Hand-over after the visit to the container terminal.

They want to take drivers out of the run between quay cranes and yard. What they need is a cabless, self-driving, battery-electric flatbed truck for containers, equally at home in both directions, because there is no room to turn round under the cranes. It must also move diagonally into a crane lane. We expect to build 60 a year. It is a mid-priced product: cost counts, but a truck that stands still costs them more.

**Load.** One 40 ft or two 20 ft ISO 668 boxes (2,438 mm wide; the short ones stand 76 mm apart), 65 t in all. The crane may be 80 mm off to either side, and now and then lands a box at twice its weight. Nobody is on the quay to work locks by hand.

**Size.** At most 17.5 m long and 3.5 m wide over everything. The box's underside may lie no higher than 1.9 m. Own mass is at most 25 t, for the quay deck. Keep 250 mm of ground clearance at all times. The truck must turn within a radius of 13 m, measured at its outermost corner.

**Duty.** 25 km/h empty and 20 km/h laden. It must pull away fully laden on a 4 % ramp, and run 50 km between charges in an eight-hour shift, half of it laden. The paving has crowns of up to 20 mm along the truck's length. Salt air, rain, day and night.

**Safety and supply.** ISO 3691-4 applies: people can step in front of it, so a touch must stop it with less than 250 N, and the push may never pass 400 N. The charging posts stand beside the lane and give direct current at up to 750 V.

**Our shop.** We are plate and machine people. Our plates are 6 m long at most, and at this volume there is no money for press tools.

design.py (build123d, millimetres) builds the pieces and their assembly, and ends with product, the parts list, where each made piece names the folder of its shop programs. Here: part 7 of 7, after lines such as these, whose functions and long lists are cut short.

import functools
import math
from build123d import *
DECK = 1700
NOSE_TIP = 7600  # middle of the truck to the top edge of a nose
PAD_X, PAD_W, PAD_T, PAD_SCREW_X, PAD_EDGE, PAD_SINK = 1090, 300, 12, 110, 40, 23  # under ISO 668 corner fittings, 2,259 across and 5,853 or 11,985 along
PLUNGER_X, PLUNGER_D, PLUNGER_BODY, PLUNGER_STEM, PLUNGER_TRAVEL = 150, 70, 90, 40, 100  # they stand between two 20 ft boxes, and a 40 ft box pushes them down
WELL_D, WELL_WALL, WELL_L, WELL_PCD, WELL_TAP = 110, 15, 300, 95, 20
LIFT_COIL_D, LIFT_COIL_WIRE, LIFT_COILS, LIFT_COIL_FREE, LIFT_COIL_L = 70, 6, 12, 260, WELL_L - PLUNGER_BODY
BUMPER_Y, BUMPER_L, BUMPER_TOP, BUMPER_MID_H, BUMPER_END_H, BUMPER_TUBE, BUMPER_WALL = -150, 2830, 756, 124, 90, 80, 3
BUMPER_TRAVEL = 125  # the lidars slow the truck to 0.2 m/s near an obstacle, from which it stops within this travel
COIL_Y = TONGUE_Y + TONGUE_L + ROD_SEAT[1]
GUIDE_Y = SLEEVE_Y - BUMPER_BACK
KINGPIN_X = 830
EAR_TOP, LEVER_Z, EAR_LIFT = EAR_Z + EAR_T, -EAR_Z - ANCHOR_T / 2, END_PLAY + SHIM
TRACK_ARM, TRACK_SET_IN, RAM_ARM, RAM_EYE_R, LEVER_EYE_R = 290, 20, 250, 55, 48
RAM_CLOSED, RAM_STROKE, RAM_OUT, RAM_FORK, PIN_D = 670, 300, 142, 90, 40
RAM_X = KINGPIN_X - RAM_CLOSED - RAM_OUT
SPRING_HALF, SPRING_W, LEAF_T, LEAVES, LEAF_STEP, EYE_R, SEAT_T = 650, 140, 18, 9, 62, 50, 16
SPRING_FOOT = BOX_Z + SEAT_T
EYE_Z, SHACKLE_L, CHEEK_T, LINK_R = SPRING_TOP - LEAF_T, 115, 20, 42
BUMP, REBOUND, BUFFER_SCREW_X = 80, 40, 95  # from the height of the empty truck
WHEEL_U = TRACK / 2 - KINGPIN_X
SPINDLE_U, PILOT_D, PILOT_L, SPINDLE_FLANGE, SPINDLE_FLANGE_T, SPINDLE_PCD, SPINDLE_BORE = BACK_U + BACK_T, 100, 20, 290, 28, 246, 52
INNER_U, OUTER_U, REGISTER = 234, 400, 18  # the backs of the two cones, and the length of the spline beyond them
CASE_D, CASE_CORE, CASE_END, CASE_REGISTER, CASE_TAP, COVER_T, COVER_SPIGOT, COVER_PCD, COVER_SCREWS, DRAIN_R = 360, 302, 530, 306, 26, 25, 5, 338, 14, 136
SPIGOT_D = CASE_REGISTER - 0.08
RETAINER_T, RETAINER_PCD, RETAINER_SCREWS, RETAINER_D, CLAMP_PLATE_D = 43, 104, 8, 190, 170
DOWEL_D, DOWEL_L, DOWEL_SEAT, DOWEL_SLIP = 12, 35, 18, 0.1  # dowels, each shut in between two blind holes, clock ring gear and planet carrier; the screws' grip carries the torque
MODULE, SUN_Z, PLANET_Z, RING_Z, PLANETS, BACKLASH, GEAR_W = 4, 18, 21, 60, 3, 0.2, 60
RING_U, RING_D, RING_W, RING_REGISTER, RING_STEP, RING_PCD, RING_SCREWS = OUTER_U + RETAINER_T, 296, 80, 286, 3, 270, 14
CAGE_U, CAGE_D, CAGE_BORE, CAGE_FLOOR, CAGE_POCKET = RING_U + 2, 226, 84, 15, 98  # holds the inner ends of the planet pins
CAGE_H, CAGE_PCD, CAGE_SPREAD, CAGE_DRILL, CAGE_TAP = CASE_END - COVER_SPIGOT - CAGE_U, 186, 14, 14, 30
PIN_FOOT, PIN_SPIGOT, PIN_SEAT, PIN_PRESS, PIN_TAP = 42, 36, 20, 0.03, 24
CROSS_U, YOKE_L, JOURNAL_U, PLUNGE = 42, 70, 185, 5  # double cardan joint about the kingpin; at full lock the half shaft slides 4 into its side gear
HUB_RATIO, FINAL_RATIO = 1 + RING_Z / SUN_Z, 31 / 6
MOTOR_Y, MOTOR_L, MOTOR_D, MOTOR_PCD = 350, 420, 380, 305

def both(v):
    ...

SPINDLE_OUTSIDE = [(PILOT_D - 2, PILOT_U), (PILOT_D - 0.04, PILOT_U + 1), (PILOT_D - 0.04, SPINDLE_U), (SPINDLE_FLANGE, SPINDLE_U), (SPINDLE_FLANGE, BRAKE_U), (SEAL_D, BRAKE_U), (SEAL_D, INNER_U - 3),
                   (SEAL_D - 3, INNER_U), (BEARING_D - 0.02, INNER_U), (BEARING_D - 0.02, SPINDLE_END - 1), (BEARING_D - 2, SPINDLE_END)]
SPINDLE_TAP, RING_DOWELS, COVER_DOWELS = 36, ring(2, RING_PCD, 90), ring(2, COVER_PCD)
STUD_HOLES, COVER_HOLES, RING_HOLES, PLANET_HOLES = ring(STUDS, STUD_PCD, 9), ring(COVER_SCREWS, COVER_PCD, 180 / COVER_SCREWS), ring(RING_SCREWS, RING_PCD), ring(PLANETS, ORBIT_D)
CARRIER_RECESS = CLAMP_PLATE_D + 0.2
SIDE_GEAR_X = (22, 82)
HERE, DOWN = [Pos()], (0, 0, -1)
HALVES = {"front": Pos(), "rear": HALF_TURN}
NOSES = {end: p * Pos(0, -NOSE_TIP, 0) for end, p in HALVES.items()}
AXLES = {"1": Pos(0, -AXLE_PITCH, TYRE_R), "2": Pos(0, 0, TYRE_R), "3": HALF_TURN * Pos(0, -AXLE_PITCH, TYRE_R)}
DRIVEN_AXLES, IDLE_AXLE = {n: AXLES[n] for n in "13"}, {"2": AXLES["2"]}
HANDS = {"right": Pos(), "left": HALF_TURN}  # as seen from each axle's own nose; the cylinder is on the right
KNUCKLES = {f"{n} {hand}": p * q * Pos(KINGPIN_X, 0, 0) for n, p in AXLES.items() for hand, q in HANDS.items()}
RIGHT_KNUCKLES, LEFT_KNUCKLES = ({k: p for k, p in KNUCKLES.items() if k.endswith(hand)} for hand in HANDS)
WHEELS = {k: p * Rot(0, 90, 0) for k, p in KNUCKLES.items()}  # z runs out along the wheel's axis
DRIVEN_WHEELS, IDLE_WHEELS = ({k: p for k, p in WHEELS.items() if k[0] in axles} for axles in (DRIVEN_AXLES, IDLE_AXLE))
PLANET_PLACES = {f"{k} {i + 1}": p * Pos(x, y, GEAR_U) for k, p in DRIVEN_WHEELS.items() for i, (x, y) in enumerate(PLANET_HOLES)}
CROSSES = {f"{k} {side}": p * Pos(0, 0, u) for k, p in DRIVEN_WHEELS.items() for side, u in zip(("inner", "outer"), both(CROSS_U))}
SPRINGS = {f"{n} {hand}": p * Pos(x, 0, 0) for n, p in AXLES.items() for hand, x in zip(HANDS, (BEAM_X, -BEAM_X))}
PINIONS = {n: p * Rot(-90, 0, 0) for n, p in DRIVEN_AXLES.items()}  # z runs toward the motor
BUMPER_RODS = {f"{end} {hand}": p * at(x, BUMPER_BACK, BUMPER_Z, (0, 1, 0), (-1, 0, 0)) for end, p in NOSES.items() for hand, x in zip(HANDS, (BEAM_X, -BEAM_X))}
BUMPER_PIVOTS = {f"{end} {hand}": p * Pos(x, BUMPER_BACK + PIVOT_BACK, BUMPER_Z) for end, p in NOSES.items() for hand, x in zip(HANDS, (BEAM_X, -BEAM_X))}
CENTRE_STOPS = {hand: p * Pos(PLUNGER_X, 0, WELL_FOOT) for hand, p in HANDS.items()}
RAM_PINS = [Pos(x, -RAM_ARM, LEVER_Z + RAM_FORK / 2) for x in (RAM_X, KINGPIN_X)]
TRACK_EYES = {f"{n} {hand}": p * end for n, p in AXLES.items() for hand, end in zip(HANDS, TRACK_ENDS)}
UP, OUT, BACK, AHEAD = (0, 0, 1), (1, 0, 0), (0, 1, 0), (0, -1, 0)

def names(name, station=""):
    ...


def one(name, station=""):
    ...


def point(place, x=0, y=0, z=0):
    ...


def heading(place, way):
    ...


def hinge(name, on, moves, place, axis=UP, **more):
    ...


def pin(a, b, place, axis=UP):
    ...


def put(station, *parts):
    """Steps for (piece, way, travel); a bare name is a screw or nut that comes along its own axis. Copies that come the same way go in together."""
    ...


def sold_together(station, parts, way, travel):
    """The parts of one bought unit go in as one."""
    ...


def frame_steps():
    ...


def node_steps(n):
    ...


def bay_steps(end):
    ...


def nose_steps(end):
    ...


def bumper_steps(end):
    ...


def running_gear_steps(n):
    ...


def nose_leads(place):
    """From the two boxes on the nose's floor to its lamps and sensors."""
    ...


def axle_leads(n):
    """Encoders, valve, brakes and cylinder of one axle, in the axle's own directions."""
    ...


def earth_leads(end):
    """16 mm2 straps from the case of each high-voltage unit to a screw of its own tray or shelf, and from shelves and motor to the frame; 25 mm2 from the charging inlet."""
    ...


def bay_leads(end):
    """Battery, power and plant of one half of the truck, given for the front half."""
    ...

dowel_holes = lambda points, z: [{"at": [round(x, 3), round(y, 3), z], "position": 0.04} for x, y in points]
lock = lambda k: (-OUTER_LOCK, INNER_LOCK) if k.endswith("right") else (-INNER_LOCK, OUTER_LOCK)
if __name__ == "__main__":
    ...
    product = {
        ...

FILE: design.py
        "joints": [
            *[{"name": f"bumper {k}", "type": "slide", "on": "frame", "moves": f"bumper rod {k}", "at": point(p, z=GUIDE_Y), "axis": heading(p, UP), "range": [0, BUMPER_TRAVEL]} for k, p in BUMPER_RODS.items()],
            *[hinge(f"bumper swing {end}", f"bumper rod {end} right", f"bumper {end}", BUMPER_PIVOTS[f"{end} right"]) for end in NOSES],
            *[{"name": f"centre stop {hand}", "type": "slide", "on": "frame", "moves": f"centre stop {hand}", "at": point(p, z=WELL_L - PLUNGER_BODY / 2), "axis": list(DOWN), "range": [0, PLUNGER_TRAVEL]} for hand, p in CENTRE_STOPS.items()],
            *[{"name": f"suspension {n}", "type": "slide", "on": "frame", "moves": f"axle {n}", "at": point(p), "axis": list(UP), "range": [-REBOUND, BUMP]} for n, p in AXLES.items()],
            *[hinge(f"steer {k}", f"axle {k[0]}", f"knuckle {k}", p, range=list(lock(k))) for k, p in KNUCKLES.items()],
            *[hinge(f"track rod {n}", f"knuckle {n} right", f"track rod {n}", TRACK_EYES[f"{n} right"]) for n in AXLES],
            *[hinge(f"cylinder eye {n}", f"axle {n}", f"cylinder {n} barrel", p * RAM_PINS[0]) for n, p in AXLES.items()],
            *[{"name": f"cylinder {n}", "type": "slide", "on": f"cylinder {n} barrel", "moves": f"cylinder {n} rod", "at": point(p, RAM_X + 500, -RAM_ARM, LEVER_Z), "axis": heading(p, OUT), "range": [-RAM_OUT, RAM_STROKE - RAM_OUT]} for n, p in AXLES.items()],
            *[hinge(f"wheel {k}", f"knuckle {k}", f"wheel {k}", p * Pos(0, 0, WHEEL_U)) for k, p in WHEELS.items()],
            *[hinge(f"planet {k}", f"wheel {k[:-2]}", f"planet {k}", p * Pos(0, 0, GEAR_W / 2)) for k, p in PLANET_PLACES.items()],
            *[hinge(f"sun {k}", f"knuckle {k}", f"sun {k}", p * Pos(0, 0, SPINDLE_U)) for k, p in DRIVEN_WHEELS.items()],
            *[hinge(f"cross {k}", f"sun {k}", f"outer cross {k}", CROSSES[f"{k} outer"], OUT) for k in DRIVEN_WHEELS],
            *[hinge(f"centre yoke {k}", f"outer cross {k}", f"centre yoke {k}", CROSSES[f"{k} outer"], BACK) for k in DRIVEN_WHEELS],
            *[hinge(f"inner cross {k}", f"centre yoke {k}", f"inner cross {k}", CROSSES[f"{k} inner"], BACK) for k in DRIVEN_WHEELS],
            *[hinge(f"half shaft {k}", f"axle {k[0]}", f"side gear {k}", p * Pos(0, 0, SIDE_GEAR_X[1] - KINGPIN_X - 10)) for k, p in DRIVEN_WHEELS.items()],
            *[{"name": f"plunge {k}", "type": "slide", "on": f"side gear {k}", "moves": f"half shaft {k}", "at": point(p, z=sum(SIDE_GEAR_X) / 2 - KINGPIN_X), "axis": heading(p, DOWN), "range": [-1, PLUNGE]} for k, p in DRIVEN_WHEELS.items()],
            *[hinge(f"traction {n}", f"axle {n}", f"differential {n}", p, OUT) for n, p in DRIVEN_AXLES.items()],
            *[hinge(f"rotor {n}", f"axle {n}", f"rotor {n}", p * Pos(0, 0, MOTOR_Y)) for n, p in PINIONS.items()],
        ],
        "loops": [
            *[{**pin(f"bumper {end}", f"bumper rod {end} left", BUMPER_PIVOTS[f"{end} left"]), "type": "slot", "along": heading(p, OUT)} for end, p in NOSES.items()],
            *[pin(f"track rod {n}", f"knuckle {n} left", TRACK_EYES[f"{n} left"]) for n in AXLES],
            *[pin(f"cylinder {n} rod", f"knuckle {n} right", p * RAM_PINS[1]) for n, p in AXLES.items()],
            *[pin(f"inner cross {k}", f"half shaft {k}", CROSSES[f"{k} inner"] * Pos(x, 0, 0), OUT) for k in DRIVEN_WHEELS for x in both(43)],
        ],
        "couples": [
            *[{"follows": f"rotor {n}", "drive": f"traction {n}", "ratio": FINAL_RATIO, "between": [one("Drive pinion", n), one("Crown wheel", n)], "unit": True} for n in DRIVEN_AXLES],
            *[{"follows": f"half shaft {k}", "drive": f"traction {k[0]}", "ratio": 1 if k in RIGHT_KNUCKLES else -1, "between": [one("Side gear", k), one("Crown wheel", k[0])], "unit": True} for k in DRIVEN_WHEELS],
            *[{"follows": f"wheel {k}", "drive": f"sun {k}", "ratio": 1 / HUB_RATIO, "between": [one("Planet gear", k), one("Sun gear", k)], "planet": True} for k in DRIVEN_WHEELS],
            *[{"follows": f"planet {k}", "drive": f"wheel {k[:-2]}", "ratio": -RING_Z / PLANET_Z, "between": [one("Planet gear", k), one("Ring gear", k[:-2])], "planet": True} for k in PLANET_PLACES],
        ],
        "stops": [
            *[{"joint": f"bumper {k}", "at": to, "between": [one(part, k), one("Bumper guide", k)]} for k in BUMPER_RODS for to, part in ((0, "Bumper stop"), (BUMPER_TRAVEL, "Bumper rod"))],
            *[{"joint": f"centre stop {hand}", "at": to, "between": [one("Centre stop", hand), other]} for hand in HANDS for to, other in ((0, one("Middle tie")), (PLUNGER_TRAVEL, one("Centre stop cap", hand)))],
            *[{"joint": f"suspension {n}", "at": BUMP, "between": [one("Spring saddle", n), one("Bump stop", n)]} for n in AXLES],
            *[{"joint": f"suspension {n}", "at": -REBOUND, "between": [one("Damper barrel", n), one("Damper rod", n)]} for n in AXLES],
        ],
        "springs": [
            *[{"copy": one("Leaf spring", k), "from": ["frame", point(p, 0, SPRING_HALF, EYE_Z)], "to": [f"axle {k[0]}", point(p, z=SPRING_FOOT)]} for k, p in SPRINGS.items()],
            *[{"copy": one("Bumper spring", k), "from": [f"bumper rod {k}", point(p, z=COIL_Y)], "to": ["frame", point(p, z=GUIDE_Y)]} for k, p in BUMPER_RODS.items()],
            *[{"copy": one("Centre stop spring", hand), "from": [f"centre stop {hand}", point(p, z=LIFT_COIL_L)], "to": ["frame", point(p)]} for hand, p in CENTRE_STOPS.items()],
        ],
        # Steering: the cylinder's pull at 180 bar, at full lock and straight ahead. Traction: at the crown wheel; its brake is the wheels' spring brakes
        # At rest an axle is steered with its own brakes released, so that its tyres roll round the kingpins while the other axles hold the truck.
        "drives": [
            *[{"joint": f"steer {n} right", "by": [one("Steering cylinder barrel", n), one("Steering cylinder rod", n)], "rated": 20000, "peak": 24000, "speed": 12} for n in AXLES],
            *[{"joint": f"traction {n}", "by": [one("Traction motor stator", n), one("Traction motor rotor", n)], "rated": 3000, "peak": 6700, "speed": 2900, "brake": True} for n in DRIVEN_AXLES],
        ],
        "rolls": {"along": [0, -1, 0], "wheels": [[f"wheel {k}", one("Tyre", k)] for k in WHEELS if k[0] != "3"], "driven_by": "wheel 1 right"},
        "tools": [{"on": one("Middle pad"), "at": [0, 0, DECK + PAD_T], "payload_kg": 65000}],
        "carries": [{"on": names("End pad") + names("Middle pad"), "newtons": 638000}],
        # Traction, 618 V: two strings of four packs, 228 Ah each, through the distribution boxes (fuses, contactors), which a link joins; 500 A peak.
        #   Each box feeds its inverter (2 x 70 mm2), and the inverter its motor (3 x 50 mm2, resolver lead); also pump 20 A, compressor 6 A, cooling unit 8 A,
        #   converter 6 A and the charging inlet, 250 A. The inlet's pilot, proximity, CAN and thermistor wires go to the chassis controller,
        #   which closes the charge contactors only on a good pilot, and allows no travel while a plug is in.
        # Control, 24 V, 125 A: converter and buffer battery of each half feed its driving computer (14 A) and chassis controller (18 A).
        #   Computer: three lidars, six cameras, two radars, the satellite antenna and the fleet radio, a lead each; a link to the other end's computer.
        #   Controller: lamps, display, sounder and fan; CAN to inverter, distribution box (battery management), brake valves (wheel speed sensors) and each axle node.
        #   Stop loop: one two-channel loop through both controllers and the cable between them, with all four stop buttons, all four bumper switches and both radio
        #   receivers in series. Open, it drops the contactors, takes the torque off and vents the spring brakes in both halves; once the truck stands, or after
        #   5 s, it also cuts the valve supply of all three nodes, and the shut-off valves close on the accumulators' oil.
        #   Axle node, 3 A: the two solenoids of its steering valve, 1.5 A, and its shut-off valve, 0.8 A, behind a high-side switch; two kingpin encoders.
        # Earth: the charging inlet and the case of each high-voltage unit and motor have a strap to the frame, against which the insulation monitor measures.
        # Oil, 180 bar: the pump feeds its manifold through a check valve; the accumulator and the P port of each steering valve hang on the manifold, and each T port returns
        #   through the filter. The rear unit also feeds the middle axle; on the front one those ports are plugged. The manifold's sensor and the pump's enable go to the
        #   chassis controller, which stops the truck under 140 bar. Dampers: two closed circuits an axle, filled to 45 bar, from under each piston to above the other.
        # Air, 8.5 bar: compressor, tanks and brake valves to six chambers, by a service and a release hose each.
        "cables": [*[c for end, p in NOSES.items() for c in nose_leads(p) + bay_leads(end) + earth_leads(end)], *[c for n in AXLES for c in axle_leads(n)]],
        # Welded groups are finished and painted before anything is screwed to them; the frame is built upside down
        "order": [
            *frame_steps(), *[step for n in AXLES for step in node_steps(n)], *[step for end in HALVES for step in bay_steps(end)],
            *put("", ("Long deck plate", UP, 400), ("Short deck plate", UP, 400), "Deck screw"), *[step for end in HALVES for step in bumper_steps(end) + nose_steps(end)],
            *put("", ("Shoulder panel right", BACK, 100), ("Shoulder panel left", BACK, 100), "Shoulder bolt"),
            *[step for end in HALVES for step in sold_together(end, ("Extinguisher bracket", "Fire extinguisher"), [(0, 0, -10), Vector(600, 0, 0)], None)], *put("", "Extinguisher bolt"),
            *[step for n in AXLES for step in running_gear_steps(n)],
        ],
        "show": [
            {"move": {"traction 1": 900, "traction 3": -900}, "seconds": 2},
            {"move": {"steer 1 right": 28, "steer 3 right": -28}, "seconds": 1.5},
            {"move": {"steer 1 right": -28, "steer 2 right": -28}, "seconds": 2},
            {"move": {f"steer {n} right": 0 for n in AXLES}, "seconds": 1},
            *[{"move": {"bumper front right": push, "bumper front left": 0, "bumper rear right": 0, "bumper rear left": 0}, "seconds": 0.4} for push in (BUMPER_TRAVEL, 0)],
        ],
        "tolerances": {
            "Spindle": {"general": "ISO 2768-mK", "datums": [[0, SPINDLE_FLANGE / 2 - 4, SPINDLE_U], [SPINDLE_OUTSIDE[8][0] / 2, 0, OUTER_U - 20]]},
            "Ring gear carrier": {"general": "ISO 2768-mK", "datums": [[0, RETAINER_D / 2, 0], [CARRIER_RECESS / 2, 0, RETAINER_T - 10]], "features": dowel_holes(RING_DOWELS, RETAINER_T - DOWEL_SEAT / 2)},
            "Ring gear": {"general": "ISO 2768-mK", "datums": [[RING_REGISTER / 2 - 1, 0, 0], [RING_REGISTER / 2, 0, -RING_STEP / 2]], "features": dowel_holes(RING_DOWELS, DOWEL_SEAT / 2)},
            "Hub": {"general": "ISO 2768-mK", "datums": [[0, CASE_REGISTER / 2 + 4, CASE_END], [CASE_REGISTER / 2, 0, CASE_END - COVER_SPIGOT]], "features": dowel_holes(COVER_DOWELS, CASE_END - DOWEL_SEAT / 2)},
            "Planet carrier": {"general": "ISO 2768-mK", "datums": [[CASE_D / 2 - 3, 0, 0], [SPIGOT_D / 2, 0, -COVER_SPIGOT / 2]],
                               "features": dowel_holes(COVER_DOWELS, DOWEL_SEAT / 2) + dowel_holes(PLANET_HOLES, PIN_SEAT / 2 - COVER_SPIGOT)},
            "Planet cage": {"general": "ISO 2768-mK", "datums": [[-CAGE_PCD / 2, 0, CAGE_H], [CAGE_BORE / 2, 0, CAGE_FLOOR / 2]], "features": dowel_holes(PLANET_HOLES, CAGE_FLOOR / 2)},
        },
        "spec": {"grams": 22000000, "volts": 618, "size": [None, 2 * (NOSE_TIP - BUMPER_Y), None]},
    }
